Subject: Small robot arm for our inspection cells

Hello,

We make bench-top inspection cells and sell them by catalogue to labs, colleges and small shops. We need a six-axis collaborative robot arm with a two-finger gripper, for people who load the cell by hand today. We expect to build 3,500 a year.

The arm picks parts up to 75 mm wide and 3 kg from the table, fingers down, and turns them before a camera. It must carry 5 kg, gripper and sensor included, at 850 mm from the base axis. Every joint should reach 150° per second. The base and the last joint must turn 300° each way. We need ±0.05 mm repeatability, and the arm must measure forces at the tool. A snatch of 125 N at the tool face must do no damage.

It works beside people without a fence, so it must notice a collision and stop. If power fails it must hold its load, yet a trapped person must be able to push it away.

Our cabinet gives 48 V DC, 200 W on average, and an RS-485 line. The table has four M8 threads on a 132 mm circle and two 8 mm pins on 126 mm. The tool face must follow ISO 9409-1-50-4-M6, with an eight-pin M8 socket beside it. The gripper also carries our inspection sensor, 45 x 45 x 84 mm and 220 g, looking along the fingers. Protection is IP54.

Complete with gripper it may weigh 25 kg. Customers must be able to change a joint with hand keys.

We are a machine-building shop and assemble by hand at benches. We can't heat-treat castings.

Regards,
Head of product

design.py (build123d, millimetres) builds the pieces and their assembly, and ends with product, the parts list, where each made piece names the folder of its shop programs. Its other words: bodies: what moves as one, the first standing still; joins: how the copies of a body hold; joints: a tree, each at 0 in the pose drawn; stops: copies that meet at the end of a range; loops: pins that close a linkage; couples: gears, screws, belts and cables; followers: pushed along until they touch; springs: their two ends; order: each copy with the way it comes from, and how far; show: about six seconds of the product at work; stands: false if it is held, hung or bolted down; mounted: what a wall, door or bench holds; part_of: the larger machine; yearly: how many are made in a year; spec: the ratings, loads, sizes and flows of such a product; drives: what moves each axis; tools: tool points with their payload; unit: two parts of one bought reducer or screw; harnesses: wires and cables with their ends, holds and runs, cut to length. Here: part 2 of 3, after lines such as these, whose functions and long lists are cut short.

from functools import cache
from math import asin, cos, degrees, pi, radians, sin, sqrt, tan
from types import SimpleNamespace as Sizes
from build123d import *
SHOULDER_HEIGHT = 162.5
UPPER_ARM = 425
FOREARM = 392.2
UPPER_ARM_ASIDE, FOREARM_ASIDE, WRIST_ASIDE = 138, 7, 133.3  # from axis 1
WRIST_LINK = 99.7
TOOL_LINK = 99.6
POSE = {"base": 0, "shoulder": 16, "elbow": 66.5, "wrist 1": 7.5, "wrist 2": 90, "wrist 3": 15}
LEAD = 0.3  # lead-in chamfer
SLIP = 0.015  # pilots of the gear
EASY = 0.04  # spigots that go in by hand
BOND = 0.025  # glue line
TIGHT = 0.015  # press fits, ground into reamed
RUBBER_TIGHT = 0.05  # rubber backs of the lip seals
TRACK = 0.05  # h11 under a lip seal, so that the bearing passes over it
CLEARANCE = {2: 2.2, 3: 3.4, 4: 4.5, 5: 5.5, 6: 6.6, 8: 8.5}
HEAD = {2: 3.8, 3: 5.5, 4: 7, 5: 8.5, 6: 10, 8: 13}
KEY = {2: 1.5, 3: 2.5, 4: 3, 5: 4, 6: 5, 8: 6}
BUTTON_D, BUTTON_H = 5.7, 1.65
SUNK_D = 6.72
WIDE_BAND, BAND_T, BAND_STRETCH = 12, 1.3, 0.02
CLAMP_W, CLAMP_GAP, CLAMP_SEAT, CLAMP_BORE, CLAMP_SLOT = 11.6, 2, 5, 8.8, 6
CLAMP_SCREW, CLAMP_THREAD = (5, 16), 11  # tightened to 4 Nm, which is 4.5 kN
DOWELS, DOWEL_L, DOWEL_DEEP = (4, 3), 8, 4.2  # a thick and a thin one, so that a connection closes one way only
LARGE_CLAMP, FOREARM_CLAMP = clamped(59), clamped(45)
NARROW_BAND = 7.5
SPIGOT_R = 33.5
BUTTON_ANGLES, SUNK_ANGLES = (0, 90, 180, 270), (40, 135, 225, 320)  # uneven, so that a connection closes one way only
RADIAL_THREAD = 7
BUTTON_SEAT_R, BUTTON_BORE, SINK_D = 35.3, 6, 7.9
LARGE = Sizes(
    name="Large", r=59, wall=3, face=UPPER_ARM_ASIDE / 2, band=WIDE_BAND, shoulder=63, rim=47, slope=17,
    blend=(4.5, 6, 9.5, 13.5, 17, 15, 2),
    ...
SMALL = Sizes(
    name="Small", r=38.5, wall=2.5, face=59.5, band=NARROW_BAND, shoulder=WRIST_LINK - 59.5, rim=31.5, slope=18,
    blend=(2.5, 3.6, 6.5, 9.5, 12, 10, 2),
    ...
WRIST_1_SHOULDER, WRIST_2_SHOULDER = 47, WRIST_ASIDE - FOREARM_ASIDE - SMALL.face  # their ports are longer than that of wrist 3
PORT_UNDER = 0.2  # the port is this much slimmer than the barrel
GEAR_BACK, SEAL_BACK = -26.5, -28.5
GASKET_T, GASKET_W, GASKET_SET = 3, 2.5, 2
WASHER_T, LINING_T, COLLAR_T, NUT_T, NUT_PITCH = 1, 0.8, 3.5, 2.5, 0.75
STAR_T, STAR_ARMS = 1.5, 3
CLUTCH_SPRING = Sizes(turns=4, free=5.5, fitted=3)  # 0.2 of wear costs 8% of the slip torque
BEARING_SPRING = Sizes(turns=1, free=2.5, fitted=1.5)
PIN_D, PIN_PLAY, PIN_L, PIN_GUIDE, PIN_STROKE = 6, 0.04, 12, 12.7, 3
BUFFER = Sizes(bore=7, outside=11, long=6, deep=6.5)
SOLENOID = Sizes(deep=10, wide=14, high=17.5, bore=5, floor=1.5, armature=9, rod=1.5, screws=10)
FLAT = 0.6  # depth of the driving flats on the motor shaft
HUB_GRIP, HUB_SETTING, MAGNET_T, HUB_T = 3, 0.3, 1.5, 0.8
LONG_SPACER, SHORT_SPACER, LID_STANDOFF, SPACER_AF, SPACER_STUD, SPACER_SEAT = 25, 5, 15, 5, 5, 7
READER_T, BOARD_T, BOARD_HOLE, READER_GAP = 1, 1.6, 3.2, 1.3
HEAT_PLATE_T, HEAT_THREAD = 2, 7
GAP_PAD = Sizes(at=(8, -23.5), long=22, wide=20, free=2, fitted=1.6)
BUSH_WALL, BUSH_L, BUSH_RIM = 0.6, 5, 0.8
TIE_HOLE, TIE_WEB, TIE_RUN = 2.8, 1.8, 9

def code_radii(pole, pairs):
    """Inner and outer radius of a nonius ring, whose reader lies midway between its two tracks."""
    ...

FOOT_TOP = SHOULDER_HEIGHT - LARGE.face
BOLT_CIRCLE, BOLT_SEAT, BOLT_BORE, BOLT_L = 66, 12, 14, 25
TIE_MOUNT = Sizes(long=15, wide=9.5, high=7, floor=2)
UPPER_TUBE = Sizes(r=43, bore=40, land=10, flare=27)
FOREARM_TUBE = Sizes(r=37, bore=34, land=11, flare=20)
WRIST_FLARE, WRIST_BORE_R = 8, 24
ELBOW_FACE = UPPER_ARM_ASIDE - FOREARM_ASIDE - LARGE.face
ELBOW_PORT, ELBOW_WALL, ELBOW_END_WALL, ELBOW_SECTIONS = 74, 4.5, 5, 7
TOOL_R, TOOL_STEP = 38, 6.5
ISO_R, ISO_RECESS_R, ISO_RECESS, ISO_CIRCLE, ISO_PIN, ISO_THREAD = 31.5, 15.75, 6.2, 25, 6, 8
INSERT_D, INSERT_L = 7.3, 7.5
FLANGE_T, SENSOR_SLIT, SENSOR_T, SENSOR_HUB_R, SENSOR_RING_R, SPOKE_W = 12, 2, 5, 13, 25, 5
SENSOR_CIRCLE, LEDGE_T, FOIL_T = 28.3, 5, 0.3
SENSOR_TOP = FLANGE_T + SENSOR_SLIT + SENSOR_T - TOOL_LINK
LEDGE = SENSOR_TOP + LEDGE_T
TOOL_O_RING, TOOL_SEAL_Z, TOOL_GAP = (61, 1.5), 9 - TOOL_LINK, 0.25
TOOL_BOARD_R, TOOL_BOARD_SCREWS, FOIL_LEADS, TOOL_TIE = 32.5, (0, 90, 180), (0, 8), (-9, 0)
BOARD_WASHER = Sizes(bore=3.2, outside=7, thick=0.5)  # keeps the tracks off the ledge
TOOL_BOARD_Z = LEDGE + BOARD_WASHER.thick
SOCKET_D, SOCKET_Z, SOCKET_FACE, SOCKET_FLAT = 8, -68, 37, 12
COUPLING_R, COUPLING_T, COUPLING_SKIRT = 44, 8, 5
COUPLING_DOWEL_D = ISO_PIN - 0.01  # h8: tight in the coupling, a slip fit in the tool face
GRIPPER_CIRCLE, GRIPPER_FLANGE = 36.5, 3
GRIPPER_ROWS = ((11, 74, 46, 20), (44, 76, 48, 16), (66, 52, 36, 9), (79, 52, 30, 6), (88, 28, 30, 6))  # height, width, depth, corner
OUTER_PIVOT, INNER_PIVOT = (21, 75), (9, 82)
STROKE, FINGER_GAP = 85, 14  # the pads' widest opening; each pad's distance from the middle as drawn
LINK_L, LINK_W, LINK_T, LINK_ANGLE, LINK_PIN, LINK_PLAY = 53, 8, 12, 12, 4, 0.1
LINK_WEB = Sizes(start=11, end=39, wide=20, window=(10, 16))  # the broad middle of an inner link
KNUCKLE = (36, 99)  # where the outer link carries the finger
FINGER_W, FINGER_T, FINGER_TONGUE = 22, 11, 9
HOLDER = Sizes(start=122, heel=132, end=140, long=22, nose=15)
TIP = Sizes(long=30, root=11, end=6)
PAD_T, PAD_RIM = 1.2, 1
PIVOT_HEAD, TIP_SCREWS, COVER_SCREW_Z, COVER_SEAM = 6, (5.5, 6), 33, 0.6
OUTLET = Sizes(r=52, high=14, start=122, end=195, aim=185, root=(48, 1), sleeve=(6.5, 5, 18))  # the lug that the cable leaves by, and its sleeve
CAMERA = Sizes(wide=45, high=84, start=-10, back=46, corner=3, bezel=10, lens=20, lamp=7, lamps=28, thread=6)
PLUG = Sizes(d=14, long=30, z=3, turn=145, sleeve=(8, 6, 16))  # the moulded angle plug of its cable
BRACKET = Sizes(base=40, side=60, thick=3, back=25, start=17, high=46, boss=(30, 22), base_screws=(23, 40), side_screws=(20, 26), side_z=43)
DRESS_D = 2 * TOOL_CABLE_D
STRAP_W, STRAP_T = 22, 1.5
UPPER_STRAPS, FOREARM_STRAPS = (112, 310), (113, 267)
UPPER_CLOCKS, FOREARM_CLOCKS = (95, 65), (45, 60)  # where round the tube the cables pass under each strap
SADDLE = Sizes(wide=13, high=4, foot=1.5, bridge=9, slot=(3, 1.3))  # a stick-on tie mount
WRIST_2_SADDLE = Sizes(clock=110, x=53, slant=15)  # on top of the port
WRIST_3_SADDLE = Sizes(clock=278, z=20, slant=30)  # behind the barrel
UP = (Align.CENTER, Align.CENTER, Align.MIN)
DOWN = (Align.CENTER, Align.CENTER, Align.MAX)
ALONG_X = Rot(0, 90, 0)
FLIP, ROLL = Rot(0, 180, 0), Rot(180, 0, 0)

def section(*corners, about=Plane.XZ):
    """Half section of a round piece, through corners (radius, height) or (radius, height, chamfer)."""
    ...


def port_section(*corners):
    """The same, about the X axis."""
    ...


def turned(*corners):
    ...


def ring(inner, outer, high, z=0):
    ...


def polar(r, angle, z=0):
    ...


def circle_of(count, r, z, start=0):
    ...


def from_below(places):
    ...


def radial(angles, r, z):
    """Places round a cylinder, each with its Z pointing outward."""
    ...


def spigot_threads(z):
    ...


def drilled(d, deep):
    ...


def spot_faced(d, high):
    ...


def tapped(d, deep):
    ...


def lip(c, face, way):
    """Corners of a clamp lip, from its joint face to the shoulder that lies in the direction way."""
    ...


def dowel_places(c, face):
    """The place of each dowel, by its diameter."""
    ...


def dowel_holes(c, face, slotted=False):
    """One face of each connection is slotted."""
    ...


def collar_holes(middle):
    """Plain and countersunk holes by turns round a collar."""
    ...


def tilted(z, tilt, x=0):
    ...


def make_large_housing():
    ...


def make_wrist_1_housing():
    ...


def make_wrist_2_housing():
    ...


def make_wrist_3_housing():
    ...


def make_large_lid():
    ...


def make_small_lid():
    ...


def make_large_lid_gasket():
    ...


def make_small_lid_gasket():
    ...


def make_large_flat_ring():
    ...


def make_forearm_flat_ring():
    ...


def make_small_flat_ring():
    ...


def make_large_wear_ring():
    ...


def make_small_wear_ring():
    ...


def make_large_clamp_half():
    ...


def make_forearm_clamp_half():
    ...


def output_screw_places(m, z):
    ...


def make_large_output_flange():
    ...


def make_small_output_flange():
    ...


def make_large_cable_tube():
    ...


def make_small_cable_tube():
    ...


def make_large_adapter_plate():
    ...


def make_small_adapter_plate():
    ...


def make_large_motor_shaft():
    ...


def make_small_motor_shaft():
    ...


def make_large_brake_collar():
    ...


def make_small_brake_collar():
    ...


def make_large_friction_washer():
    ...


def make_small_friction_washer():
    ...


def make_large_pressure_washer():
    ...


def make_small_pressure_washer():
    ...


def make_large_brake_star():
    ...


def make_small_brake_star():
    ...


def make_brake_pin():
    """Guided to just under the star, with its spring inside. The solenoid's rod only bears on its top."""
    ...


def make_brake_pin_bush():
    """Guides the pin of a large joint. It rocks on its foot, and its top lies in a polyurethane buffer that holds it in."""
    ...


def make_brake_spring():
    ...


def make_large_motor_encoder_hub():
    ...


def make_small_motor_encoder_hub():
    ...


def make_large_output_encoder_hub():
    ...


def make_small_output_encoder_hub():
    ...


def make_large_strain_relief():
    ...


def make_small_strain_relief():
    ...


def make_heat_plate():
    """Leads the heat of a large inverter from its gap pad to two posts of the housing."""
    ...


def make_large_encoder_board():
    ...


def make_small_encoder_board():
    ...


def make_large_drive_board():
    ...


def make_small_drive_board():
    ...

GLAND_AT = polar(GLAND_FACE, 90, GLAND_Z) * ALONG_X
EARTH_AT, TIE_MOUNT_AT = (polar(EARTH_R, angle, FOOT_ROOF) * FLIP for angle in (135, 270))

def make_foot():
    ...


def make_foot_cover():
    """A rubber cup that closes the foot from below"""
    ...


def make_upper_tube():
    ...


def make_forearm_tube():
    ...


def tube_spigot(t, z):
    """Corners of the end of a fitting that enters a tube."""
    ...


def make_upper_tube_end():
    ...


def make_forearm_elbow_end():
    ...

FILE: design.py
def make_forearm_wrist_end():
    r, seam = SMALL.r - PORT_UNDER, NARROW_BAND + WRIST_FLARE
    inside = tube_spigot(FOREARM_TUBE, seam)
    with BuildPart() as end:
        revolve(section((WRIST_BORE_R, 0, 0.5), (SPIGOT_R - EASY, 0, 0.5), (SPIGOT_R - EASY, NARROW_BAND), (r, NARROW_BAND, LEAD), (r, NARROW_BAND + 3),
                        *inside, (inside[-1][0], seam), (WRIST_BORE_R, NARROW_BAND)), Axis.Z)
        with Locations(*spigot_threads(NARROW_BAND / 2)):
            tapped(3, RADIAL_THREAD)
    return end.part


def elbow_bend(wall=0, end=0):
    """A quarter bend that narrows from the large band to the forearm's; with wall and end, the room in it."""
    top, side = ELBOW_FACE - WIDE_BAND / 2, ELBOW_PORT - WIDE_BAND / 2
    large, small = LARGE_CLAMP.r - PORT_UNDER, FOREARM_CLAMP.r - PORT_UNDER
    with BuildPart() as bend:
        for k in range(ELBOW_SECTIONS):
            turn = radians(90 * k / (ELBOW_SECTIONS - 1))
            throat, back = (Vector(side - (side - way * large) * cos(turn), 0, top - (top - way * small) * sin(turn)) for way in (1, -1))
            across = throat - back
            with BuildSketch(Plane(origin=(throat + back) / 2, x_dir=across, z_dir=across.cross(Vector(0, 1, 0)))):
                Circle(across.length / 2 - wall)
        loft()
        if end:
            split(bisect_by=Plane.XY.offset(top - end), keep=Keep.BOTTOM)
            split(bisect_by=Plane.YZ.offset(side - end), keep=Keep.BOTTOM)
    return bend.part


def make_elbow_piece():
    ends = (LARGE_CLAMP, ELBOW_FACE, section, Axis.Z), (FOREARM_CLAMP, ELBOW_PORT, port_section, Axis.X)
    with BuildPart() as elbow:
        add(elbow_bend())
        add(elbow_bend(ELBOW_WALL, ELBOW_END_WALL), mode=Mode.SUBTRACT)
        for c, face, half, axis in ends:
            shoulder = face - WIDE_BAND / 2
            inside = shoulder - ELBOW_END_WALL - 1
            revolve(half((0, face), *lip(c, face, -1), (0, shoulder)), axis)
            revolve(half((0, face), (c.bore + 0.5, face), (c.bore, face - 0.5), (c.bore, inside), (0, inside)), axis, mode=Mode.SUBTRACT)
        dowel_holes(LARGE_CLAMP, Pos(0, 0, ELBOW_FACE))
        dowel_holes(FOREARM_CLAMP, Pos(ELBOW_PORT, 0, 0) * ALONG_X)
    return elbow.part


# Tool end


SOCKET_AT = polar(SOCKET_FACE, 270, SOCKET_Z) * ALONG_X
ISO_PIN_AT = polar(ISO_CIRCLE, 270)


def make_tool_housing():
    m, front, collar_r = SMALL, TOOL_STEP - TOOL_LINK, SMALL.r - BAND_T
    with BuildPart() as body:
        revolve(section(
            (ISO_R + TOOL_GAP, front, 0.5), (TOOL_R, front, 2), (TOOL_R, -m.face), (collar_r, -m.face), (collar_r, m.band_edge, LEAD),
            (SPIGOT_R, m.band_edge, LEAD), (SPIGOT_R, LEDGE), (SENSOR_RING_R, LEDGE), (SENSOR_RING_R, SENSOR_TOP), (ISO_R + EASY, SENSOR_TOP),
            (ISO_R + EASY, SENSOR_TOP - SENSOR_T), (ISO_R + TOOL_GAP, SENSOR_TOP - SENSOR_T - 0.5)), Axis.Z)
        collar_holes(Pos(0, 0, m.band / 2 - m.face))
        with Locations(*circle_of(4, SENSOR_CIRCLE, LEDGE, 45)):
            drilled(CLEARANCE[3], LEDGE_T)
        with Locations(*[polar(SENSOR_CIRCLE, angle, LEDGE) for angle in TOOL_BOARD_SCREWS]):
            drilled(3, LEDGE_T)
        with Locations(SOCKET_AT):
            drilled(SOCKET_D, 5)
            Box(SOCKET_FLAT, TOOL_R, 2, align=UP, mode=Mode.SUBTRACT)
    return body.part


def sensor_windows():
    """The four windows that leave the sensor's spokes."""
    with BuildSketch(Plane.XY.offset(SENSOR_TOP)) as plan:
        Circle(SENSOR_RING_R)
        Circle(SENSOR_HUB_R + 0.5, mode=Mode.SUBTRACT)
        for angle in (0, 90):
            Rectangle(2 * ISO_R, SPOKE_W, rotation=angle, mode=Mode.SUBTRACT)
        fillet(plan.vertices(), 3)
    return plan.sketch


def make_tool_flange():
    """The flange hangs by a hub and four spokes in a ring: the flexure of the force sensor."""
    face, back = -TOOL_LINK, FLANGE_T - TOOL_LINK
    groove_r, half = TOOL_O_RING[0] / 2, 1.1
    with BuildPart() as flange:
        revolve(section(
            (0, face + ISO_RECESS), (ISO_RECESS_R, face + ISO_RECESS), (ISO_RECESS_R, face, 0.5), (ISO_R, face, 1),
            (ISO_R, TOOL_SEAL_Z - half), (groove_r, TOOL_SEAL_Z - half), (groove_r, TOOL_SEAL_Z + half), (ISO_R, TOOL_SEAL_Z + half),
            (ISO_R, back), (SENSOR_HUB_R, back), (SENSOR_HUB_R, back + SENSOR_SLIT), (ISO_R, back + SENSOR_SLIT),
            (ISO_R, SENSOR_TOP, 0.5), (0, SENSOR_TOP)), Axis.Z)
        extrude(sensor_windows(), -SENSOR_T, mode=Mode.SUBTRACT)
        with Locations(*circle_of(4, SENSOR_CIRCLE, SENSOR_TOP, 45)):
            drilled(3, SENSOR_T)
        with Locations(*from_below(circle_of(4, ISO_CIRCLE, face, 45))):
            tapped(INSERT_D, ISO_THREAD)
        with Locations(Pos(0, 0, face) * ISO_PIN_AT * FLIP):
            drilled(ISO_PIN, ISO_RECESS)
    return flange.part


def make_tool_board():
    with BuildPart() as board:
        with BuildSketch():
            Circle(TOOL_BOARD_R)
            with PolarLocations(TOOL_BOARD_R, 4, 45):
                SlotCenterToCenter(2 * (TOOL_BOARD_R - SENSOR_CIRCLE), HEAD[3] + 1.5, mode=Mode.SUBTRACT)
            with Locations(*[polar(SENSOR_CIRCLE, angle) for angle in TOOL_BOARD_SCREWS]):
                Circle(BOARD_HOLE / 2, mode=Mode.SUBTRACT)
            with Locations(FOIL_LEADS):
                Circle(3.5, mode=Mode.SUBTRACT)
            with Locations(TOOL_TIE), GridLocations(0, TIE_HOLE + TIE_WEB, 1, 2):
                Circle(TIE_HOLE / 2, mode=Mode.SUBTRACT)
        extrude(amount=BOARD_T)
    return board.part


def make_gripper_coupling():
    """Centres on the 63 mm register of ISO 9409-1-50-4-M6; Z points away from the tool face."""
    with BuildPart() as plate:
        revolve(section((ISO_RECESS_R, 0), (ISO_R + EASY, 0), (ISO_R + EASY, -COUPLING_SKIRT, 0.5), (COUPLING_R, -COUPLING_SKIRT, 0.5),
                        (COUPLING_R, COUPLING_T, 3), (ISO_RECESS_R, COUPLING_T, 0.5)), Axis.Z)
        with Locations(*circle_of(4, ISO_CIRCLE, COUPLING_T, 45)):
            drilled(CLEARANCE[6], COUPLING_T)
            Cone(2, SUNK_D, SUNK_D - 2, align=DOWN, mode=Mode.SUBTRACT)
        with Locations(*gripper_screw_places(COUPLING_T)):
            tapped(4, 8)
        with Locations(Pos(0, 0, COUPLING_T) * ISO_PIN_AT):
            drilled(ISO_PIN - 2 * TIGHT, COUPLING_T)
    return plate.part


def gripper_screw_places(z):
    return [polar(GRIPPER_CIRCLE, angle, z) for angle in (55, 125, 235, 305)]


# Bought: screws and small parts


def hexagon(across, z):
    with BuildSketch(Plane.XY.offset(z)) as sketch:
        RegularPolygon(across / 2, 6, major_radius=False)
    return sketch.sketch


def cap_screw(d, long):
    with BuildPart() as screw:
        revolve(section((0, -long), (d / 2, -long, 0.12 * d), (d / 2, 0), (HEAD[d] / 2, 0), (HEAD[d] / 2, d, 0.1 * d), (0, d)), Axis.Z)
        extrude(hexagon(KEY[d], d), -0.55 * d, mode=Mode.SUBTRACT)
    return screw.part


def button_screw(long):
    with BuildPart() as screw:
        revolve(section((0, -long), (1.5, -long, 0.35), (1.5, 0), (BUTTON_D / 2, 0), (BUTTON_D / 2, 0.25), (2.6, 0.65), (1.3, BUTTON_H), (0, BUTTON_H)), Axis.Z)
        extrude(hexagon(2, BUTTON_H), -1.1, mode=Mode.SUBTRACT)
    return screw.part


def sunk_screw(d, long):
    head_r = SUNK_D / 6 * d
    with BuildPart() as screw:
        revolve(section((0, -long), (d / 2, -long, 0.1 * d), (d / 2, d / 2 - head_r), (head_r, 0), (0, 0)), Axis.Z)
        extrude(hexagon(2 * d / 3, 0), -0.44 * d, mode=Mode.SUBTRACT)
    return screw.part


def dowel(d, long):
    return turned((0, 0), (d / 2, 0, LEAD), (d / 2, long, LEAD), (0, long))


def spacer_thread(long):
    return min(long - 0.8, 10)


def spacer(long):
    """Hexagon spacer with an M3 stud below and an M3 thread above."""
    with BuildPart() as post:
        extrude(hexagon(SPACER_AF, 0), long)
        Cylinder(1.5, SPACER_STUD, align=DOWN)
        with Locations((0, 0, long)):
            drilled(3, spacer_thread(long))
    return post.part


def o_ring(bore, cord):
    with BuildPart() as seal:
        Torus((bore + cord) / 2, cord / 2)
    return seal.part


def lip_seal(shaft_r, seat_r, wide):
    middle, outer = (shaft_r + seat_r) / 2, seat_r + RUBBER_TIGHT
    return turned((shaft_r + 0.4, 0), (outer, 0, 0.2), (outer, wide, 0.2), (middle + 0.3, wide), (middle, 1), (middle - 0.3, wide - 0.4),
                  (shaft_r, wide - 0.4), (shaft_r, wide - 1.2))


def ball_track(bore, outside, wide, play):
    """Corners of the face between a ball bearing's rings; the balls are a ridge on the outer one."""
    r, ball = 0.34 * bore + 0.16 * outside + play, 0.06 * (outside - bore)
    return (r, 0), (r, wide / 2 - ball), (r - ball, wide / 2), (r, wide / 2 + ball), (r, wide)


def inner_ring(bore, outside, wide):
    return turned((bore / 2, 0, 0.2), *ball_track(bore, outside, wide, 0), (bore / 2, wide, 0.2))


def outer_ring(bore, outside, wide):
    return turned((outside / 2, 0, LEAD), (outside / 2, wide, LEAD), *ball_track(bore, outside, wide, 0.05)[::-1])


def tube_bush(m):
    """Keeps the wires off the edge of a cable tube."""
    outer = m.tube_r - m.tube_wall - BOND
    bore = outer - BUSH_WALL
    return turned((bore, -BUSH_L), (outer, -BUSH_L, LEAD), (outer, 0), (m.tube_r, 0), (m.tube_r, BUSH_RIM, LEAD), (bore, BUSH_RIM, 0.6))


def tie_mount():
    t = TIE_MOUNT
    with BuildPart() as saddle:
        Box(t.wide, t.long, t.high, align=UP)
        with Locations((0, 0, t.floor)):
            drilled(CLEARANCE[4], t.floor)
            spot_faced(HEAD[4] + 0.5, t.high)
        with Locations(*circle_of(2, t.long / 3, t.high - 2, 90)):
            Box(TIE_HOLE, t.wide, 1.5, mode=Mode.SUBTRACT)
    return saddle.part


def gap_pad():
    with BuildPart() as pad:
        Box(GAP_PAD.long, GAP_PAD.wide, GAP_PAD.free, align=UP)
    return pad.part


def cable_gland():
    with BuildPart() as gland:
        revolve(section((0, -8), (8, -8), (8, 0), (7.6, 0), (7.6, 5.5), (10.6, 5.5), (10.6, 19), (7.6, 25), (0, 25)), Axis.Z)
        extrude(hexagon(19, 0), 3.5)
        Hole(4.6)
    return gland.part


def tool_socket():
    """M8 socket with eight contacts, IEC 61076-2-104."""
    with BuildPart() as socket:
        revolve(section((0, -5), (SOCKET_D / 2, -5, LEAD), (SOCKET_D / 2, 0), (5, 0), (5, 2), (SOCKET_D / 2, 2),
                        (SOCKET_D / 2, 7, LEAD), (3, 7), (3, 6), (0, 6)), Axis.Z)
        with Locations(Pos(0, 0, 6), *circle_of(7, 1.8, 6)):
            drilled(0.7, 3)
    return socket.part


def socket_cap():
    return turned((SOCKET_D / 2, 2), (5.2, 2), (5.2, 8.7, 1), (0, 8.7), (0, 7.7), (SOCKET_D / 2, 7.7))


def gauge_foil():
    """One flexible circuit that carries the strain gauges of all four spokes."""
    with BuildPart() as foil:
        with BuildSketch(Plane.XY.offset(SENSOR_TOP)):
            Circle(SENSOR_HUB_R - 1)
            for angle in (0, 90):
                Rectangle(2 * SENSOR_RING_R - 2, SPOKE_W - 1, rotation=angle)
        extrude(amount=FOIL_T)
    return foil.part


# Bought: motor, gear unit and brake parts


def stator(m):
    (low, high), (start, end) = m.stator, m.stack
    return turned((m.air_r + 0.5, low, 1), (m.coil_r, low, 1), (m.coil_r, start), (m.stator_r, start), (m.stator_r, end, LEAD), (m.coil_r, end),
                  (m.coil_r, high, 0.5), (m.air_r + 0.5, high, 1), (m.air_r + 0.5, end), (m.air_r, end), (m.air_r, start), (m.air_r + 0.5, start))


def rotor(m):
    low, high = m.stack[0] - 1, m.stack[1] + 1
    return turned((m.magnet_bore_r, low, LEAD), (m.air_r - 0.5, low), (m.air_r - 0.5, high), (m.magnet_bore_r, high))


def o_ring_groove(size, face, way):
    bore, cord = size
    middle, floor = (bore + cord) / 2, face + way * 0.78 * cord
    return section((middle - 0.7 * cord, face), (middle + 0.7 * cord, face), (middle + 0.7 * cord, floor), (middle - 0.7 * cord, floor))


def raceway(m, play):
    """Corners of the crossed rollers' track, as they stand out of the outer ring."""
    middle, size = (m.ring_front + GEAR_BACK - m.hat_t) / 2, m.screw - 1
    return (m.race_r - play, middle + size), (m.race_r - size - play, middle), (m.race_r - play, middle - size)


def roller_outer_ring(m):
    back = GEAR_BACK - m.hat_t
    with BuildPart() as race:
        revolve(section((m.race_r, m.ring_front), (m.gear_r, m.ring_front, LEAD), (m.gear_r, back), (m.race_r, back), *raceway(m, 0)), Axis.Z)
        with Locations(*circle_of(m.screws, m.gear_circle, back)):
            drilled(CLEARANCE[m.screw], back - m.ring_front)
    return race.part


def roller_inner_ring(m):
    front, back, outer = m.ring_front - 0.5, GEAR_BACK - m.hat_t - 0.5, m.race_r - 0.04
    with BuildPart() as race:
        revolve(section((outer, front), (m.flex_r + 1, front), (m.flex_r + 1, back), (outer, back), *raceway(m, 0.04)), Axis.Z)
        with Locations(*output_screw_places(m, front)):
            drilled(m.screw, 3 * m.screw)
    return race.part


def rigid_ring(m):
    back = m.ring_front - 0.5
    with BuildPart() as spline:
        revolve(section((m.flex_r + 0.1, m.gear_front), (m.rigid_r, m.gear_front, 0.4), (m.rigid_r, back), (m.flex_r + 0.1, back)), Axis.Z)
        revolve(o_ring_groove(m.flange_o_ring, m.gear_front, 1), Axis.Z, mode=Mode.SUBTRACT)
        with Locations(*output_screw_places(m, m.gear_front)):
            drilled(CLEARANCE[m.screw], back - m.gear_front)
    return spline.part


def flexspline(m):
    """A thin sleeve with a hat's brim."""
    skin, brim = 0.5, GEAR_BACK - m.hat_t
    with BuildPart() as hat:
        revolve(section((m.flex_r - skin, m.cam), (m.flex_r, m.cam), (m.flex_r, brim), (m.gear_r, brim), (m.gear_r, GEAR_BACK, LEAD),
                        (m.race_r - 1, GEAR_BACK), (m.race_r - 1, brim + skin), (m.flex_r - skin, brim + skin)), Axis.Z)
        revolve(o_ring_groove(m.gear_o_ring, GEAR_BACK, -1), Axis.Z, mode=Mode.SUBTRACT)
        with Locations(*circle_of(m.screws, m.gear_circle, GEAR_BACK)):
            drilled(CLEARANCE[m.screw], m.hat_t)
    return hat.part


def wave_generator(m):
    outer, hub_r = m.flex_r - 0.6, m.shaft_r + 3.5
    with BuildPart() as cam:
        revolve(section((m.tube_seal_r, m.cam), (outer, m.cam, 0.5), (outer, m.cam + m.cam_w, 0.5), (hub_r, m.cam + m.cam_w), (hub_r, m.cam_back, LEAD),
                        (m.tube_r + 0.5, m.cam_back), (m.tube_r + 0.5, m.cam + m.seal_w), (m.tube_seal_r, m.cam + m.seal_w)), Axis.Z)
        with BuildSketch(Plane.XY.offset(m.shaft_front)):
            Circle(m.nose_r)
            split(bisect_by=Plane.YZ.offset(m.nose_r - FLAT + 0.02), keep=Keep.BOTTOM)
        extrude(amount=m.cam_back - m.shaft_front, mode=Mode.SUBTRACT)
    return cam.part


def wave_spring(kind, inner, outer, strip):
    """Four waves a turn, crest to crest, drawn 0.1 into what it presses on at each end."""
    step, crest, foot, far = (kind.fitted + 0.2) / kind.turns, 0.1 * inner, 0.65 * inner, outer + 1
    with BuildPart() as wave:
        with BuildSketch(Plane.YZ):
            for k in range(kind.turns):
                side, middle = (k * step - 0.1, (k + 1) * step - strip - 0.1)[::(-1) ** k]
                under = list(zip((-far, -foot, -crest, crest, foot, far), (side, side, middle, middle, side, side)))
                Polygon(*under, *[(y, z + strip) for y, z in under[::-1]], align=None)
        extrude(amount=far)
        with BuildSketch(Plane.XY.offset(-1)):
            Polygon((0, 0), (far, -far), (far, far), align=None)
        extrude(amount=kind.free + 1, mode=Mode.INTERSECT)
    with BuildPart() as spring:
        with PolarLocations(0, 4):
            add(wave.part)
        add(ring(inner, outer, kind.free + 1, -1), mode=Mode.INTERSECT)
    return spring.part


def code_ring(pole, pairs):
    inner, outer = code_radii(pole, pairs)
    return turned((inner, 0, 0.2), (outer, 0, 0.2), (outer, MAGNET_T), (inner, MAGNET_T))


def brake_nut(m):
    with BuildPart() as nut:
        extrude(hexagon(m.nut_af, 0), NUT_T)
        Hole(m.shaft_r)
    return nut.part


def solenoid_screw_places(z):
    return circle_of(2, SOLENOID.screws / 2, z, 90)


def solenoid():
    """Its 6 V coil gets 12 V for 0.1 s, and pulls in with 0.5 N or more when hot; at 40% duty it then holds with 2 N on 1.3 W."""
    s = SOLENOID
    with BuildPart() as frame:
        with BuildSketch():
            RectangleRounded(s.deep, s.wide, 1.5)
        extrude(amount=s.high)
        with Locations((0, 0, s.floor)):
            drilled(s.rod + 0.2, s.floor)
            spot_faced(s.bore, s.armature + PIN_STROKE)
        with Locations(*solenoid_screw_places(s.high)):
            drilled(2, 5)
    return frame.part


def armature():
    s = SOLENOID
    r, tip = s.bore / 2 - 0.05, LARGE.pin_boss - LARGE.solenoid - s.floor
    return turned((0, tip), (s.rod / 2, tip, 0.2), (s.rod / 2, 0), (r, 0), (r, s.armature), (0, s.armature))


# Bought: gripper and straps


def pivots(swung=0):
    """The two pivots of a finger's parallelogram: in the body, or at the far end of the links."""
    x, z = swung * LINK_L * sin(radians(LINK_ANGLE)), swung * LINK_L * cos(radians(LINK_ANGLE))
    return [(px + x, pz + z) for px, pz in (OUTER_PIVOT, INNER_PIVOT)]


def flush_heads(d, places):
    """Rim and socket of the flush screws and pivot pins of a bought unit."""
    add([at * ring(d / 2, d / 2 + 0.4, 4, -1) for at in places], mode=Mode.SUBTRACT)
    for at in places:
        extrude(at * hexagon(0.4 * d, 3), -4.5, mode=Mode.SUBTRACT)


def both_faces(spots, y):
    """Places (x, z) on the front and back face of a gripper piece, each with its Z pointing outward."""
    return [Pos(x, side * y, z) * Rot(-90 * side, 0, 0) for x, z in spots for side in (1, -1)]


def bar(start, end, wide):
    """Side view of a link with round ends."""
    with BuildSketch() as side:
        SlotCenterPoint((Vector(start) + Vector(end)) / 2, end, wide)
    return side.sketch


def pivot_rounds(spots, d):
    with BuildSketch(Plane.XZ) as rounds:
        with Locations(*spots):
            Circle(d / 2)
    return rounds.sketch


def pivot_eyes(spots):
    extrude(pivot_rounds(spots, LINK_PIN), LINK_T, both=True, mode=Mode.SUBTRACT)


def pivot_pins(spots, wide):
    """Pins across the slot of a fork of that width."""
    extrude(pivot_rounds(spots, LINK_PIN - 0.05), LINK_T / 2 + 1, both=True)
    flush_heads(PIVOT_HEAD, both_faces(spots, wide / 2))


def seam(z, wide, deep, corner, y=0):
    with BuildSketch(Plane.XY.offset(z)) as groove:
        with Locations((0, y)):
            RectangleRounded(wide + 2, deep + 2, corner + 1)
            RectangleRounded(wide - 2 * COVER_SEAM, deep - 2 * COVER_SEAM, corner - COVER_SEAM, mode=Mode.SUBTRACT)
    extrude(groove.sketch, -COVER_SEAM, mode=Mode.SUBTRACT)


GRIPPER_SLEEVE = polar(OUTLET.root[0], OUTLET.aim, OUTLET.root[1]) * FLIP
CAMERA_Y = CAMERA.back + CAMERA.wide / 2
CAMERA_SIDE = Pos(-CAMERA.wide / 2, CAMERA_Y, 0) * Rot(0, -90, 0)
CAMERA_PLUG = CAMERA_SIDE * Pos(PLUG.z, 0, 0)
CAMERA_SLEEVE = CAMERA_PLUG * Pos(0, 0, PLUG.long) * Rot(0, 0, PLUG.turn) * Rot(-90, 0, 0)


def bracket_screw_places(lift=0):
    return [Pos(0, BRACKET.back + lift, z) * Rot(-90, 0, 0) for z in BRACKET.base_screws]


def camera_screw_places(lift=0):
    across, along = BRACKET.side_screws
    return [CAMERA_SIDE * Pos(BRACKET.side_z + a * along / 2, b * across / 2, lift) for a in (1, -1) for b in (1, -1)]


def cable_sleeve(root, end, long):
    return turned((0, 0), (root / 2, 0), (end / 2, long), (0, long))


def angle_plug():
    with BuildPart() as plug:
        Cylinder(PLUG.d / 2, PLUG.long + PLUG.d / 2, align=UP)
        fillet(plug.edges().sort_by(Axis.Z)[-1], PLUG.d / 2 - 1)
    return plug.part


def camera():
    """Its lens and four lamps look along the fingers, and its cable leaves by a moulded plug."""
    c, front = CAMERA, CAMERA.start + CAMERA.high
    with BuildPart() as case:
        with BuildSketch(Plane.XY.offset(c.start)):
            with Locations((0, CAMERA_Y)):
                RectangleRounded(c.wide, c.wide, c.corner)
        extrude(amount=c.high)
        chamfer(case.edges().filter_by(Plane.XY), 1)
        seam(front - c.bezel, c.wide, c.wide, c.corner, CAMERA_Y)
        with Locations((0, CAMERA_Y, front)):
            drilled(c.lens, 1.5)
            with GridLocations(c.lamps, c.lamps, 2, 2):
                drilled(c.lamp, 1)
        with Locations(*camera_screw_places()):
            drilled(3, c.thread)
        add(CAMERA_PLUG * angle_plug())
        add(CAMERA_SLEEVE * cable_sleeve(*PLUG.sleeve))
    return case.part


def make_sensor_bracket():
    """A length of extruded angle."""
    b, corner = BRACKET, (Align.MIN, Align.MIN)
    with BuildPart() as bracket:
        with BuildSketch(Plane.XY.offset(b.start)):
            with Locations((-CAMERA.wide / 2 - b.thick, b.back)):
                Rectangle(b.base, b.thick, align=corner)
                Rectangle(b.thick, b.side, align=corner)
        extrude(amount=b.high)
        with Locations(*bracket_screw_places(b.thick), *camera_screw_places(b.thick)):
            drilled(CLEARANCE[3], b.thick)
    return bracket.part


def gripper_body():
    with BuildPart() as body:
        for z, wide, deep, corner in GRIPPER_ROWS:
            with BuildSketch(Plane.XY.offset(z)):
                RectangleRounded(wide, deep, corner)
        loft(ruled=True)
        seam(*GRIPPER_ROWS[1])
        flush_heads(SUNK_D, radial((0, 180), GRIPPER_ROWS[1][1] / 2, COVER_SCREW_Z))
        top = COUPLING_T + GRIPPER_FLANGE
        revolve(section((0, COUPLING_T - 3), (ISO_RECESS_R - SLIP, COUPLING_T - 3, 0.5), (ISO_RECESS_R - SLIP, COUPLING_T),
                        (COUPLING_R - 3.5, COUPLING_T), (COUPLING_R - 3.5, top), (0, top)), Axis.Z)
        outlet = section((COUPLING_R - 5, top), (OUTLET.r, top, 1.5), (OUTLET.r, top - OUTLET.high, 1.5), (COUPLING_R + 0.3, top - OUTLET.high),
                         (COUPLING_R + 0.3, COUPLING_T), (COUPLING_R - 5, COUPLING_T), about=Plane.XZ.rotated((0, 0, OUTLET.start)))
        revolve(outlet, Axis.Z, OUTLET.end - OUTLET.start)
        add(GRIPPER_SLEEVE * cable_sleeve(*OUTLET.sleeve))
        with BuildSketch(Plane.ZX):
            with Locations((sum(BRACKET.base_screws) / 2, 0)):
                RectangleRounded(*BRACKET.boss, 3)
        extrude(amount=BRACKET.back)
        with Locations(*bracket_screw_places()):
            drilled(3, 8)
        with Locations(*gripper_screw_places(top)):
            drilled(CLEARANCE[4], GRIPPER_FLANGE)
        with Locations((0, 0, OUTER_PIVOT[1] - LINK_W)):
            Box(2 * COUPLING_R, LINK_T + 2 * LINK_PLAY, LINK_L, align=UP, mode=Mode.SUBTRACT)
        pivot_pins([(side * x, z) for x, z in pivots() for side in (1, -1)], GRIPPER_ROWS[-1][2])
    return body.part


def inner_link():
    """A link along Z. Its hub is one of the two gear wheels that tie both fingers together."""
    web = LINK_WEB
    middle = (web.start + web.end) / 2
    with BuildPart() as link:
        with Locations((0, 0, middle)):
            Box(LINK_W, web.wide, web.end - web.start)
        chamfer(link.edges().filter_by(Axis.X), 2)
        with BuildSketch(Plane.XZ):
            add(bar((0, 0), (0, LINK_L), LINK_W))
            Circle(INNER_PIVOT[0] - 0.5)
        extrude(amount=LINK_T / 2, both=True)
        with BuildSketch(Plane.YZ):
            with Locations((0, middle)):
                RectangleRounded(*web.window, 3)
        extrude(amount=LINK_W, both=True, mode=Mode.SUBTRACT)
        pivot_eyes([(0, 0), (0, LINK_L)])
    return link.part


def outer_link():
    with BuildPart() as link:
        extrude(Plane.XZ * bar(OUTER_PIVOT, KNUCKLE, LINK_W), LINK_T / 2, both=True)
        chamfer(link.edges().filter_by(Plane.XZ), 0.5)
        pivot_eyes([OUTER_PIVOT, KNUCKLE])
    return link.part

def gripper_finger():
    """Forked over the outer link, with a tongue in the fingertip's holder.
    A spring keeps the knuckle on its stop while the pads grip, so that link and finger swing as one"""
    knuckle, eye = Vector(KNUCKLE), Vector(pivots(1)[0])
    along = (eye - knuckle).normalized()
    with BuildPart() as finger:
        extrude(Plane.XZ * bar(knuckle, eye, FINGER_T), FINGER_W / 2, both=True)
        shoulder = eye - along * FINGER_TONGUE
        split(bisect_by=Plane((shoulder.X, 0, shoulder.Y), z_dir=(along.X, 0, along.Y)), keep=Keep.BOTTOM)
        chamfer(finger.edges().filter_by(Plane.XZ), 1)
        extrude(Plane.XZ * bar(knuckle, eye, LINK_W), LINK_T / 2, both=True)
        extrude(Plane.XZ * bar(OUTER_PIVOT, knuckle, FINGER_T + 2), LINK_T / 2 + LINK_PLAY, both=True, mode=Mode.SUBTRACT)
        pivot_pins([KNUCKLE], FINGER_W)
        pivot_eyes([eye])
    return finger.part


def fingertip_holder():
    """The last phalanx. Finger and inner link keep it parallel over the whole stroke."""
    h, front = HOLDER, FINGER_GAP + PAD_T
    with BuildPart() as holder:
        with BuildSketch(Plane.XZ) as side:
            Polygon((front, h.start), (front + h.long, h.start), (front + h.long, h.heel), (front + h.nose, h.end), (front, h.end), align=None)
            fillet(side.vertices().filter_by(lambda v: v.Y < h.end), 3)
        extrude(amount=FINGER_W / 2, both=True)
        with BuildSketch(Plane.XZ):
            low, high = ((x, z + LINK_W / 2 + 0.3) for x, z in pivots(1))
            Polygon((0, h.start), (2 * low[0], h.start), (2 * low[0], low[1]), (low[0] + 2, low[1]), (high[0] + 2, high[1]), (0, high[1]), align=None)
        extrude(amount=LINK_T / 2 + LINK_PLAY, both=True, mode=Mode.SUBTRACT)
        pivot_pins(pivots(1), FINGER_W)
    return holder.part


def fingertip():
    front, root, (across, up) = FINGER_GAP + PAD_T, HOLDER.end, TIP_SCREWS
    with BuildPart() as tip:
        with BuildSketch(Plane.XZ) as side:
            Polygon((front, root), (front + TIP.root, root), (front + TIP.root, root + TIP.long / 2), (front + TIP.end, root + TIP.long),
                    (front, root + TIP.long), align=None)
            fillet(side.vertices().filter_by(lambda v: v.X > front + 1 and v.Y > root + 1), 3)
        extrude(amount=FINGER_W / 2, both=True)
        flush_heads(HEAD[3], [Pos(front + TIP.root, y, root + up) * ALONG_X for y in (across, -across)])
    return tip.part


def fingertip_pad():
    with BuildPart() as pad:
        with BuildSketch(Plane.YZ.offset(FINGER_GAP)):
            with Locations((0, HOLDER.end + TIP.long / 2)):
                RectangleRounded(FINGER_W - 2 * PAD_RIM, TIP.long - 2 * PAD_RIM, 2)
        extrude(amount=PAD_T)
    return pad.part


def tie_saddle():
    """Its foam pad takes the curve of a wrist housing, and a tie passes under its bridge either way."""
    s = SADDLE
    with BuildPart() as saddle:
        with BuildSketch():
            RectangleRounded(s.wide, s.wide, 2)
        extrude(amount=s.foot, both=True)
        Box(s.bridge, s.bridge, s.high, align=UP)
        with Locations((0, 0, s.foot)):
            for angle in (0, 90):
                Box(s.wide, *s.slot, rotation=(0, 0, angle), align=UP, mode=Mode.SUBTRACT)
        with Locations(Pos(0, 0, -SMALL.r) * ALONG_X):
            Cylinder(SMALL.r, s.wide, mode=Mode.SUBTRACT)
    return saddle.part


def strap(t):
    """A loop drawn tight round a tube and the cables on it."""
    with BuildPart() as loop:
        for grow, mode in ((STRAP_T, Mode.ADD), (0, Mode.SUBTRACT)):
            big, small, apart = t.r + grow, DRESS_D / 2 + grow, t.r + DRESS_D / 2
            lean = (big - small) / apart
            touch = Vector(lean, sqrt(1 - lean**2))
            with BuildSketch():
                with BuildLine():
                    a, b = touch * big, Vector(apart, 0) + touch * small
                    ThreePointArc(a, (-big, 0), (a.X, -a.Y))
                    ThreePointArc(b, (apart + small, 0), (b.X, -b.Y))
                    Line(a, b)
                    Line((a.X, -a.Y), (b.X, -b.Y))
                make_face()
            extrude(amount=STRAP_W / 2, both=True, mode=mode)
    return loop.part


# Where the modules stand. Each has a frame for its housing and one for its output flange.

AXES = list(POSE)
SIZE = dict(zip(AXES, [LARGE] * 3 + [SMALL] * 3))
ON_PORT = Rot(0, -90, 0)
AT, OUT = {}, {}
TABLE = Pos(0, 0, BOLT_L - BOLT_SEAT)  # the mounting face; the foot bolts end at z = 0
OUT["base"] = TABLE * Pos(0, 0, SHOULDER_HEIGHT)
AT["base"] = OUT["base"] * Rot(0, 0, POSE["base"] - 90)
OUT["shoulder"] = AT["base"] * Pos(UPPER_ARM_ASIDE, 0, 0) * ALONG_X
AT["shoulder"] = OUT["shoulder"] * Rot(0, 0, 180 - POSE["shoulder"])
AT["elbow"] = AT["shoulder"] * Pos(UPPER_ARM, 0, 0) * Rot(0, 0, 180)
OUT["elbow"] = AT["elbow"] * Rot(0, 0, 180 - POSE["elbow"])
ELBOW = OUT["elbow"] * Pos(0, 0, FOREARM_ASIDE - UPPER_ARM_ASIDE)
AT["wrist 1"] = ELBOW * Pos(FOREARM, 0, 0) * FLIP
OUT["wrist 1"] = AT["wrist 1"] * Rot(0, 0, 180 + POSE["wrist 1"])
AT["wrist 2"] = OUT["wrist 1"] * Pos(0, 0, FOREARM_ASIDE - WRIST_ASIDE) * ON_PORT
OUT["wrist 2"] = AT["wrist 2"] * Rot(0, 0, 180 - POSE["wrist 2"])
AT["wrist 3"] = OUT["wrist 2"] * Pos(0, 0, -WRIST_LINK) * ON_PORT
OUT["wrist 3"] = TOOL = AT["wrist 3"] * Rot(0, 0, POSE["wrist 3"])
HAND = TOOL * Pos(0, 0, -TOOL_LINK) * FLIP
FINGERS = [HAND, HAND * Rot(0, 0, 180)]
UPPER_AXIS, FOREARM_AXIS = AT["shoulder"] * ALONG_X, ELBOW * ALONG_X

# The middles of the ten connections, with Z away from the foot
LARGE_CLAMPS = [TABLE * Pos(0, 0, FOOT_TOP), OUT["shoulder"] * Pos(0, 0, -LARGE.face), UPPER_AXIS * Pos(0, 0, LARGE.face),
                UPPER_AXIS * Pos(0, 0, UPPER_ARM - LARGE.face), ELBOW * Pos(0, 0, ELBOW_FACE) * ROLL]
FOREARM_CLAMP_AT = FOREARM_AXIS * Pos(0, 0, ELBOW_PORT)
CLAMPS = [(at, LARGE_CLAMP) for at in LARGE_CLAMPS] + [(FOREARM_CLAMP_AT, FOREARM_CLAMP)]
COLLARS = [FOREARM_AXIS * Pos(0, 0, FOREARM - WRIST_1_SHOULDER - NARROW_BAND / 2) * Rot(0, 0, 180),
           *[OUT[axis] * Pos(0, 0, NARROW_BAND / 2 - SMALL.face) * ROLL for axis in AXES[3:]]]
HALVES = [Rot(0, 0, 90), Rot(0, 0, 270)]
STRAPS = ([UPPER_AXIS * Pos(0, 0, z) * Rot(0, 0, clock) for z, clock in zip(UPPER_STRAPS, UPPER_CLOCKS)]
          + [FOREARM_AXIS * Pos(0, 0, z) * Rot(0, 0, clock) for z, clock in zip(FOREARM_STRAPS, FOREARM_CLOCKS)])
SADDLES = [AT["wrist 2"] * Rot(180 - WRIST_2_SADDLE.clock, 0, 0) * Pos(WRIST_2_SADDLE.x, 0, SMALL.r - PORT_UNDER),
           AT["wrist 3"] * polar(SMALL.r, WRIST_3_SADDLE.clock, WRIST_3_SADDLE.z) * ALONG_X]


def fitted(frames, m, piece, *places):
    """Copies of a piece in the three modules of size m; a place is a Location or a height."""
    places = [at if isinstance(at, Location) else Pos(0, 0, at) for at in places or (0,)]
    return [frames[axis] * at * piece for axis in AXES if SIZE[axis] is m for at in places]


def in_all(piece, places):
    """Copies of a piece that both sizes share; places(m) gives where they sit."""
    return [copy for m in (LARGE, SMALL) for copy in fitted(AT, m, piece, *places(m))]


def on_posts(m, z):
    return [polar(m.post_r, angle, z) for angle in m.posts]


def on_heat_posts(m, z):
    return [polar(m.post_r, angle, z) for angle in m.heat_posts]


def on_rim(m):
    return tilted(m.rim + GASKET_SET / 2, m.slope).offset(-GASKET_T / 2).location


def on_ledge(z):
    return [polar(SENSOR_CIRCLE, angle, z) for angle in TOOL_BOARD_SCREWS]


def on_brake(m, z):
    return [polar(m.pin_r, m.brake_at, z)]


def on_solenoid(m, z):
    return [polar(m.solenoid_r, m.brake_at, z)]


def placed(piece, frames, places=(Pos(0, 0, 0),)):
    return [frame * at * piece for frame in frames for at in places]


def clamp_dowels(d):
    return placed(dowel(d, DOWEL_L), [dowel_places(c, at)[d] for at, c in CLAMPS], [Pos(0, 0, -DOWEL_L / 2)])


if __name__ == "__main__":
    clamp_screw = cap_screw(*CLAMP_SCREW)
    assembly = Compound(children=[
        TABLE * make_foot(),  # Foot-1
        *placed(cap_screw(8, BOLT_L), [TABLE], circle_of(4, BOLT_CIRCLE, BOLT_SEAT, 45)),  # Foot bolt
        TABLE * GLAND_AT * cable_gland(),  # Cable gland-1
        TABLE * EARTH_AT * cap_screw(4, 6),  # Earth screw-1
        TABLE * TIE_MOUNT_AT * tie_mount(),  # Tie mount-1
        TABLE * TIE_MOUNT_AT * Pos(0, 0, TIE_MOUNT.floor) * cap_screw(4, 8),  # Tie mount screw-1
        TABLE * make_foot_cover(),  # Foot cover-1
        *fitted(AT, LARGE, make_large_housing()),  # Large housing
        AT["wrist 1"] * make_wrist_1_housing(),  # Wrist 1 housing-1
        AT["wrist 2"] * make_wrist_2_housing(),  # Wrist 2 housing-1
        AT["wrist 3"] * make_wrist_3_housing(),  # Wrist 3 housing-1
        LARGE_CLAMPS[2] * Pos(0, 0, UPPER_TUBE.flare) * make_upper_tube(),  # Upper tube-1
        *placed(make_upper_tube_end(), [LARGE_CLAMPS[2], LARGE_CLAMPS[3] * ROLL]),  # Upper tube end
        ELBOW * make_elbow_piece(),  # Elbow piece-1
        FOREARM_CLAMP_AT * make_forearm_elbow_end(),  # Forearm elbow end-1
        FOREARM_CLAMP_AT * Pos(0, 0, FOREARM_TUBE.flare) * make_forearm_tube(),  # Forearm tube-1
        COLLARS[0] * Pos(0, 0, NARROW_BAND / 2) * ROLL * make_forearm_wrist_end(),  # Forearm wrist end-1
        *placed(make_large_clamp_half(), LARGE_CLAMPS, HALVES),  # Large clamp half
        *placed(make_forearm_clamp_half(), [FOREARM_CLAMP_AT], HALVES),  # Forearm clamp half
        *[at * half * Pos(CLAMP_SEAT, c.screw, 0) * ALONG_X * clamp_screw for at, c in CLAMPS for half in HALVES],  # Clamp screw
        *clamp_dowels(max(DOWELS)),  # Thick dowel
        *clamp_dowels(min(DOWELS)),  # Dowel
        *placed(button_screw(8), COLLARS, radial(BUTTON_ANGLES, BUTTON_SEAT_R, 0)),  # Wrist screw
        *placed(sunk_screw(3, 10), COLLARS, radial(SUNK_ANGLES, SMALL.r - BAND_T, 0)),  # Wrist locating screw
        *placed(make_large_flat_ring(), LARGE_CLAMPS),  # Large flat ring
        FOREARM_CLAMP_AT * make_forearm_flat_ring(),  # Forearm flat ring-1
        *placed(make_small_flat_ring(), COLLARS),  # Small flat ring
        *fitted(AT, LARGE, make_large_lid()),  # Large lid
        *fitted(AT, LARGE, make_large_lid_gasket(), on_rim(LARGE)),  # Large lid gasket
        *fitted(AT, LARGE, button_screw(LARGE.lid_screw), *on_posts(LARGE, LARGE.standoff_top + LARGE.lid_seat)),  # Large lid screw
        *fitted(AT, LARGE, make_large_wear_ring()),  # Large wear ring
        *fitted(AT, LARGE, stator(LARGE)),  # Large stator
        *fitted(AT, LARGE, rotor(LARGE)),  # Large rotor
        *fitted(AT, LARGE, make_large_motor_shaft()),  # Large motor shaft
        *fitted(AT, LARGE, outer_ring(*LARGE.bearing), GEAR_BACK, LARGE.rear_bearing),  # Large bearing outer ring
        *fitted(AT, LARGE, inner_ring(*LARGE.bearing), GEAR_BACK, LARGE.rear_bearing),  # Large bearing inner ring
        *fitted(AT, LARGE, make_large_adapter_plate()),  # Large adapter plate
        *fitted(AT, LARGE, wave_spring(BEARING_SPRING, *LARGE.bearing_spring[:3]), GEAR_BACK - BEARING_SPRING.fitted),  # Large bearing spring
        *fitted(AT, LARGE, lip_seal(LARGE.shaft_r - TRACK, LARGE.shaft_seal_r, LARGE.seal_w), Pos(0, 0, SEAL_BACK) * FLIP),  # Large shaft seal
        *fitted(AT, LARGE, lip_seal(LARGE.tube_r, LARGE.tube_seal_r, LARGE.seal_w), Pos(0, 0, LARGE.cam + LARGE.seal_w) * FLIP),  # Large tube seal
        *fitted(AT, LARGE, o_ring(*LARGE.gear_o_ring), GEAR_BACK - 0.39 * LARGE.gear_o_ring[1]),  # Large gear O-ring
        *fitted(AT, LARGE, flexspline(LARGE)),  # Large flexspline
        *fitted(AT, LARGE, wave_generator(LARGE)),  # Large wave generator
        *fitted(AT, LARGE, roller_outer_ring(LARGE)),  # Large roller bearing outer ring
        *fitted(OUT, LARGE, roller_inner_ring(LARGE)),  # Large roller bearing inner ring
        *fitted(OUT, LARGE, rigid_ring(LARGE)),  # Large rigid ring
        *fitted(AT, LARGE, cap_screw(LARGE.screw, LARGE.gear_screw), *from_below(circle_of(LARGE.screws, LARGE.gear_circle, LARGE.ring_front))),  # Large gear screw
        *fitted(OUT, LARGE, o_ring(*LARGE.flange_o_ring), LARGE.gear_front + 0.39 * LARGE.flange_o_ring[1]),  # Large flange O-ring
        *fitted(OUT, LARGE, make_large_output_flange()),  # Large output flange
        *fitted(OUT, LARGE, cap_screw(LARGE.screw, LARGE.output_screw), *output_screw_places(LARGE, LARGE.head_seat)),  # Large output screw
        *fitted(OUT, LARGE, make_large_cable_tube()),  # Large cable tube
        *fitted(OUT, LARGE, tube_bush(LARGE), Pos(0, 0, LARGE.flange_dish[1] - LARGE.face) * FLIP),  # Large tube bush
        *fitted(AT, LARGE, make_large_strain_relief(), LARGE.board),  # Large strain relief
        *fitted(AT, LARGE, make_large_brake_collar()),  # Large brake collar
        *fitted(AT, LARGE, make_large_friction_washer(), LARGE.star - LINING_T, LARGE.star + STAR_T),  # Large friction washer
        *fitted(AT, LARGE, make_large_brake_star(), Pos(0, 0, LARGE.star) * Rot(0, 0, LARGE.brake_at)),  # Large brake star
        *fitted(AT, LARGE, make_large_pressure_washer(), LARGE.washer),  # Large pressure washer
        *fitted(AT, LARGE, wave_spring(CLUTCH_SPRING, *LARGE.clutch_spring[:3]), LARGE.washer + WASHER_T),  # Large clutch spring
        *fitted(AT, LARGE, brake_nut(LARGE), LARGE.nut),  # Large brake nut
        *fitted(AT, LARGE, make_large_motor_encoder_hub()),  # Large motor encoder hub
        *fitted(AT, LARGE, code_ring(*LARGE.motor_ring), LARGE.magnets),  # Large motor encoder ring
        *fitted(AT, LARGE, outer_ring(*LARGE.tube_bearing), LARGE.tube_seat),  # Large tube bearing outer ring
        *fitted(OUT, LARGE, inner_ring(*LARGE.tube_bearing), LARGE.tube_seat),  # Large tube bearing inner ring
        *fitted(OUT, LARGE, make_large_output_encoder_hub()),  # Large output encoder hub
        *fitted(OUT, LARGE, code_ring(*LARGE.output_ring), LARGE.magnets),  # Large output encoder ring
        *fitted(AT, LARGE, make_large_encoder_board(), LARGE.reader),  # Large encoder board
        *fitted(AT, LARGE, make_large_drive_board(), LARGE.board),  # Large drive board
        *fitted(AT, LARGE, make_heat_plate(), LARGE.heat_plate),  # Heat plate
        *fitted(AT, LARGE, button_screw(8), *on_heat_posts(LARGE, LARGE.heat_plate + HEAT_PLATE_T)),  # Heat plate screw
        *fitted(AT, LARGE, gap_pad(), Pos(*GAP_PAD.at, LARGE.heat_plate + HEAT_PLATE_T)),  # Gap pad
        *fitted(AT, SMALL, make_small_lid()),  # Small lid
        *fitted(AT, SMALL, make_small_lid_gasket(), on_rim(SMALL)),  # Small lid gasket
        *fitted(AT, SMALL, button_screw(SMALL.lid_screw), *on_posts(SMALL, SMALL.standoff_top + SMALL.lid_seat)),  # Small lid screw
        *fitted(AT, SMALL, make_small_wear_ring()),  # Small wear ring
        *fitted(AT, SMALL, stator(SMALL)),  # Small stator
        *fitted(AT, SMALL, rotor(SMALL)),  # Small rotor
        *fitted(AT, SMALL, make_small_motor_shaft()),  # Small motor shaft
        *fitted(AT, SMALL, outer_ring(*SMALL.bearing), GEAR_BACK, SMALL.rear_bearing),  # Small bearing outer ring
        *fitted(AT, SMALL, inner_ring(*SMALL.bearing), GEAR_BACK, SMALL.rear_bearing),  # Small bearing inner ring
        *fitted(AT, SMALL, make_small_adapter_plate()),  # Small adapter plate
        *fitted(AT, SMALL, wave_spring(BEARING_SPRING, *SMALL.bearing_spring[:3]), GEAR_BACK - BEARING_SPRING.fitted),  # Small bearing spring
        *fitted(AT, SMALL, lip_seal(SMALL.shaft_r - TRACK, SMALL.shaft_seal_r, SMALL.seal_w), Pos(0, 0, SEAL_BACK) * FLIP),  # Small shaft seal
        *fitted(AT, SMALL, lip_seal(SMALL.tube_r, SMALL.tube_seal_r, SMALL.seal_w), Pos(0, 0, SMALL.cam + SMALL.seal_w) * FLIP),  # Small tube seal
        *fitted(AT, SMALL, o_ring(*SMALL.gear_o_ring), GEAR_BACK - 0.39 * SMALL.gear_o_ring[1]),  # Small gear O-ring
        *fitted(AT, SMALL, flexspline(SMALL)),  # Small flexspline
        *fitted(AT, SMALL, wave_generator(SMALL)),  # Small wave generator
        *fitted(AT, SMALL, roller_outer_ring(SMALL)),  # Small roller bearing outer ring
        *fitted(OUT, SMALL, roller_inner_ring(SMALL)),  # Small roller bearing inner ring
        *fitted(OUT, SMALL, rigid_ring(SMALL)),  # Small rigid ring
        *fitted(AT, SMALL, cap_screw(SMALL.screw, SMALL.gear_screw), *from_below(circle_of(SMALL.screws, SMALL.gear_circle, SMALL.ring_front))),  # Small gear screw
        *fitted(OUT, SMALL, o_ring(*SMALL.flange_o_ring), SMALL.gear_front + 0.39 * SMALL.flange_o_ring[1]),  # Small flange O-ring
        *fitted(OUT, SMALL, make_small_output_flange()),  # Small output flange
        *fitted(OUT, SMALL, cap_screw(SMALL.screw, SMALL.output_screw), *output_screw_places(SMALL, SMALL.head_seat)),  # Small output screw
        *fitted(OUT, SMALL, make_small_cable_tube()),  # Small cable tube
        *fitted(OUT, SMALL, tube_bush(SMALL), Pos(0, 0, SMALL.flange_dish[1] - SMALL.face) * FLIP),  # Small tube bush
        *fitted(AT, SMALL, make_small_strain_relief(), SMALL.board),  # Small strain relief
        *fitted(AT, SMALL, make_small_brake_collar()),  # Small brake collar
        *fitted(AT, SMALL, make_small_friction_washer(), SMALL.star - LINING_T, SMALL.star + STAR_T),  # Small friction washer
        *fitted(AT, SMALL, make_small_brake_star(), Pos(0, 0, SMALL.star) * Rot(0, 0, SMALL.brake_at)),  # Small brake star
        *fitted(AT, SMALL, make_small_pressure_washer(), SMALL.washer),  # Small pressure washer
        *fitted(AT, SMALL, wave_spring(CLUTCH_SPRING, *SMALL.clutch_spring[:3]), SMALL.washer + WASHER_T),  # Small clutch spring
        *fitted(AT, SMALL, brake_nut(SMALL), SMALL.nut),  # Small brake nut
        *fitted(AT, SMALL, make_small_motor_encoder_hub()),  # Small motor encoder hub
        *fitted(AT, SMALL, code_ring(*SMALL.motor_ring), SMALL.magnets),  # Small motor encoder ring
        *fitted(AT, SMALL, outer_ring(*SMALL.tube_bearing), SMALL.tube_seat),  # Small tube bearing outer ring
        *fitted(OUT, SMALL, inner_ring(*SMALL.tube_bearing), SMALL.tube_seat),  # Small tube bearing inner ring
        *fitted(OUT, SMALL, make_small_output_encoder_hub()),  # Small output encoder hub
        *fitted(OUT, SMALL, code_ring(*SMALL.output_ring), SMALL.magnets),  # Small output encoder ring
        *fitted(AT, SMALL, make_small_encoder_board(), SMALL.reader),  # Small encoder board
        *fitted(AT, SMALL, make_small_drive_board(), SMALL.board),  # Small drive board
        *fitted(AT, LARGE, make_brake_pin_bush(), *on_brake(LARGE, LARGE.pin_floor)),  # Brake pin bush
        *fitted(AT, LARGE, ring(BUFFER.bore / 2, BUFFER.outside / 2, BUFFER.long), *on_brake(LARGE, LARGE.pin_boss - BUFFER.deep)),  # Brake buffer
        *in_all(make_brake_pin(), lambda m: on_brake(m, m.pin_boss)),  # Brake pin
        *in_all(make_brake_spring(), lambda m: on_brake(m, m.pin_floor)),  # Brake spring
        *in_all(solenoid(), lambda m: on_solenoid(m, m.solenoid)),  # Brake solenoid
        *in_all(armature(), lambda m: on_solenoid(m, m.solenoid + SOLENOID.floor)),  # Solenoid armature
        *in_all(cap_screw(2, 5), lambda m: [on_solenoid(m, m.reader)[0] * at for at in solenoid_screw_places(READER_T)]),  # Solenoid screw
        *in_all(spacer(LONG_SPACER), lambda m: on_posts(m, m.post)),  # Long spacer
        *in_all(spacer(SHORT_SPACER), lambda m: on_posts(m, m.reader + READER_T)),  # Short spacer
        *in_all(spacer(LID_STANDOFF), lambda m: on_posts(m, m.board + BOARD_T)),  # Lid standoff
        TOOL * make_tool_housing(),  # Tool housing-1
        TOOL * make_tool_flange(),  # Tool flange-1
        *placed(ring(3, INSERT_D / 2, INSERT_L, -INSERT_L), [HAND], circle_of(4, ISO_CIRCLE, 0, 45)),  # Thread insert
        TOOL * gauge_foil(),  # Strain gauge foil-1
        TOOL * Pos(0, 0, TOOL_SEAL_Z) * o_ring(*TOOL_O_RING),  # Tool O-ring-1
        *placed(cap_screw(3, 10), [TOOL], circle_of(4, SENSOR_CIRCLE, LEDGE, 45)),  # Sensor screw
        *placed(ring(BOARD_WASHER.bore / 2, BOARD_WASHER.outside / 2, BOARD_WASHER.thick), [TOOL], on_ledge(LEDGE)),  # Tool board washer
        TOOL * Pos(0, 0, TOOL_BOARD_Z) * make_tool_board(),  # Tool board-1
        *placed(button_screw(6), [TOOL], on_ledge(TOOL_BOARD_Z + BOARD_T)),  # Tool board screw
        TOOL * SOCKET_AT * tool_socket(),  # Tool socket-1
        TOOL * SOCKET_AT * socket_cap(),  # Socket cap-1
        HAND * make_gripper_coupling(),  # Gripper coupling-1
        HAND * ISO_PIN_AT * Pos(0, 0, -6) * dowel(COUPLING_DOWEL_D, 12),  # Coupling dowel-1
        *placed(sunk_screw(6, 14), [HAND], circle_of(4, ISO_CIRCLE, COUPLING_T, 45)),  # Coupling screw
        HAND * gripper_body(),  # Gripper body-1
        *placed(cap_screw(4, 10), [HAND], gripper_screw_places(COUPLING_T + GRIPPER_FLANGE)),  # Gripper screw
        HAND * camera(),  # Inspection sensor-1
        HAND * make_sensor_bracket(),  # Sensor bracket-1
        *placed(button_screw(8), [HAND], bracket_screw_places(BRACKET.thick) + camera_screw_places(BRACKET.thick)),  # Inspection sensor screw
        *placed(outer_link(), FINGERS),  # Outer link
        *placed(inner_link(), FINGERS, [Pos(INNER_PIVOT[0], 0, INNER_PIVOT[1]) * Rot(0, LINK_ANGLE, 0)]),  # Inner link
        *placed(gripper_finger(), FINGERS),  # Finger
        *placed(fingertip_holder(), FINGERS),  # Fingertip holder
        *placed(fingertip(), FINGERS),  # Fingertip
        *placed(fingertip_pad(), FINGERS),  # Fingertip pad
        *placed(strap(UPPER_TUBE), STRAPS[:2]),  # Upper arm strap
        *placed(strap(FOREARM_TUBE), STRAPS[2:]),  # Forearm strap
        *placed(tie_saddle(), SADDLES),  # Tie saddle
    ])


# Names of copies


def point(frame, *local):
    return [round(v, 3) for v in (frame * Pos(*local or (0, 0, 0))).position]


def way(frame, *local):
    return [round(v, 6) for v in (frame * Pos(*local or (0, 0, 1))).position - frame.position]


def numbered(piece, count, group=0):
    return [f"{piece}-{group * count + k + 1}" for k in range(count)]


HOUSINGS = dict(zip(AXES, [*numbered("Large housing", 3), "Wrist 1 housing-1", "Wrist 2 housing-1", "Wrist 3 housing-1"]))


def per_module(m, piece):
    if piece in ("gear screw", "output screw"):
        return m.screws
    if piece in ("lid screw", "Long spacer", "Short spacer", "Lid standoff"):
        return len(m.posts)
    if piece in ("Heat plate", "Gap pad", "Brake pin bush", "Brake buffer"):
        return int(m is LARGE)
    if piece == "Heat plate screw":
        return len(m.heat_posts)
    return 2 if piece in ("bearing outer ring", "bearing inner ring", "friction washer", "Solenoid screw") else 1


def of(axis, *pieces):
    """The copies of these pieces in one module. A piece named with a capital is shared by both sizes."""
    m, k, names = SIZE[axis], AXES.index(axis), []
    for piece in pieces:
        if piece == "housing":
            names.append(HOUSINGS[axis])
        elif piece[0].isupper():
            before = sum(per_module(SIZE[earlier], piece) for earlier in AXES[:k])
            names += [f"{piece}-{before + n + 1}" for n in range(per_module(m, piece))]
        else:
            names += numbered(f"{m.name} {piece}", per_module(m, piece), k % 3)
    return names


def one(axis, piece):
    return of(axis, piece)[0]


def clamp_halves(k):
    return numbered("Large clamp half", 2, k) if k < 5 else numbered("Forearm clamp half", 2)


def flat_rings():
    return [*numbered("Large flat ring", 5), "Forearm flat ring-1", *numbered("Small flat ring", 4)]


def dowel_pair(k):
    return [f"Thick dowel-{k + 1}", f"Dowel-{k + 1}"]


def clamp_set(k):
    return [*clamp_halves(k), *numbered("Clamp screw", 2, k), *dowel_pair(k), flat_rings()[k]]


def collar_set(k):
    return [*numbered("Wrist screw", 4, k), *numbered("Wrist locating screw", 4, k), f"Small flat ring-{k + 1}"]


# Pieces

GREY, BLUE, BRIGHT = "#6f7274 paint", "#8fb6d2 plastic", "aluminium"
GRIPPER = f"two-finger servo gripper 24 V 1 A, stroke {STROKE} mm, with motor and worm gearbox"
BRAKE_SOLENOID = "push solenoid actuator 6 V 2 W (8 W for 1 s), stroke 3 mm, conical pole with a non-magnetic stop"


def made(name, material, finish, **more):
    return {name: {"folder": name.lower().replace(" ", "_"), "material": material, "finish": finish, **more}}


def bought(name, sold_as, material=None, finish=None, grams=None, **more):
    told = {"material": material, "finish": finish, "grams": grams}
    return {name: {"bought": sold_as, **{key: value for key, value in told.items() if value}, **more}}
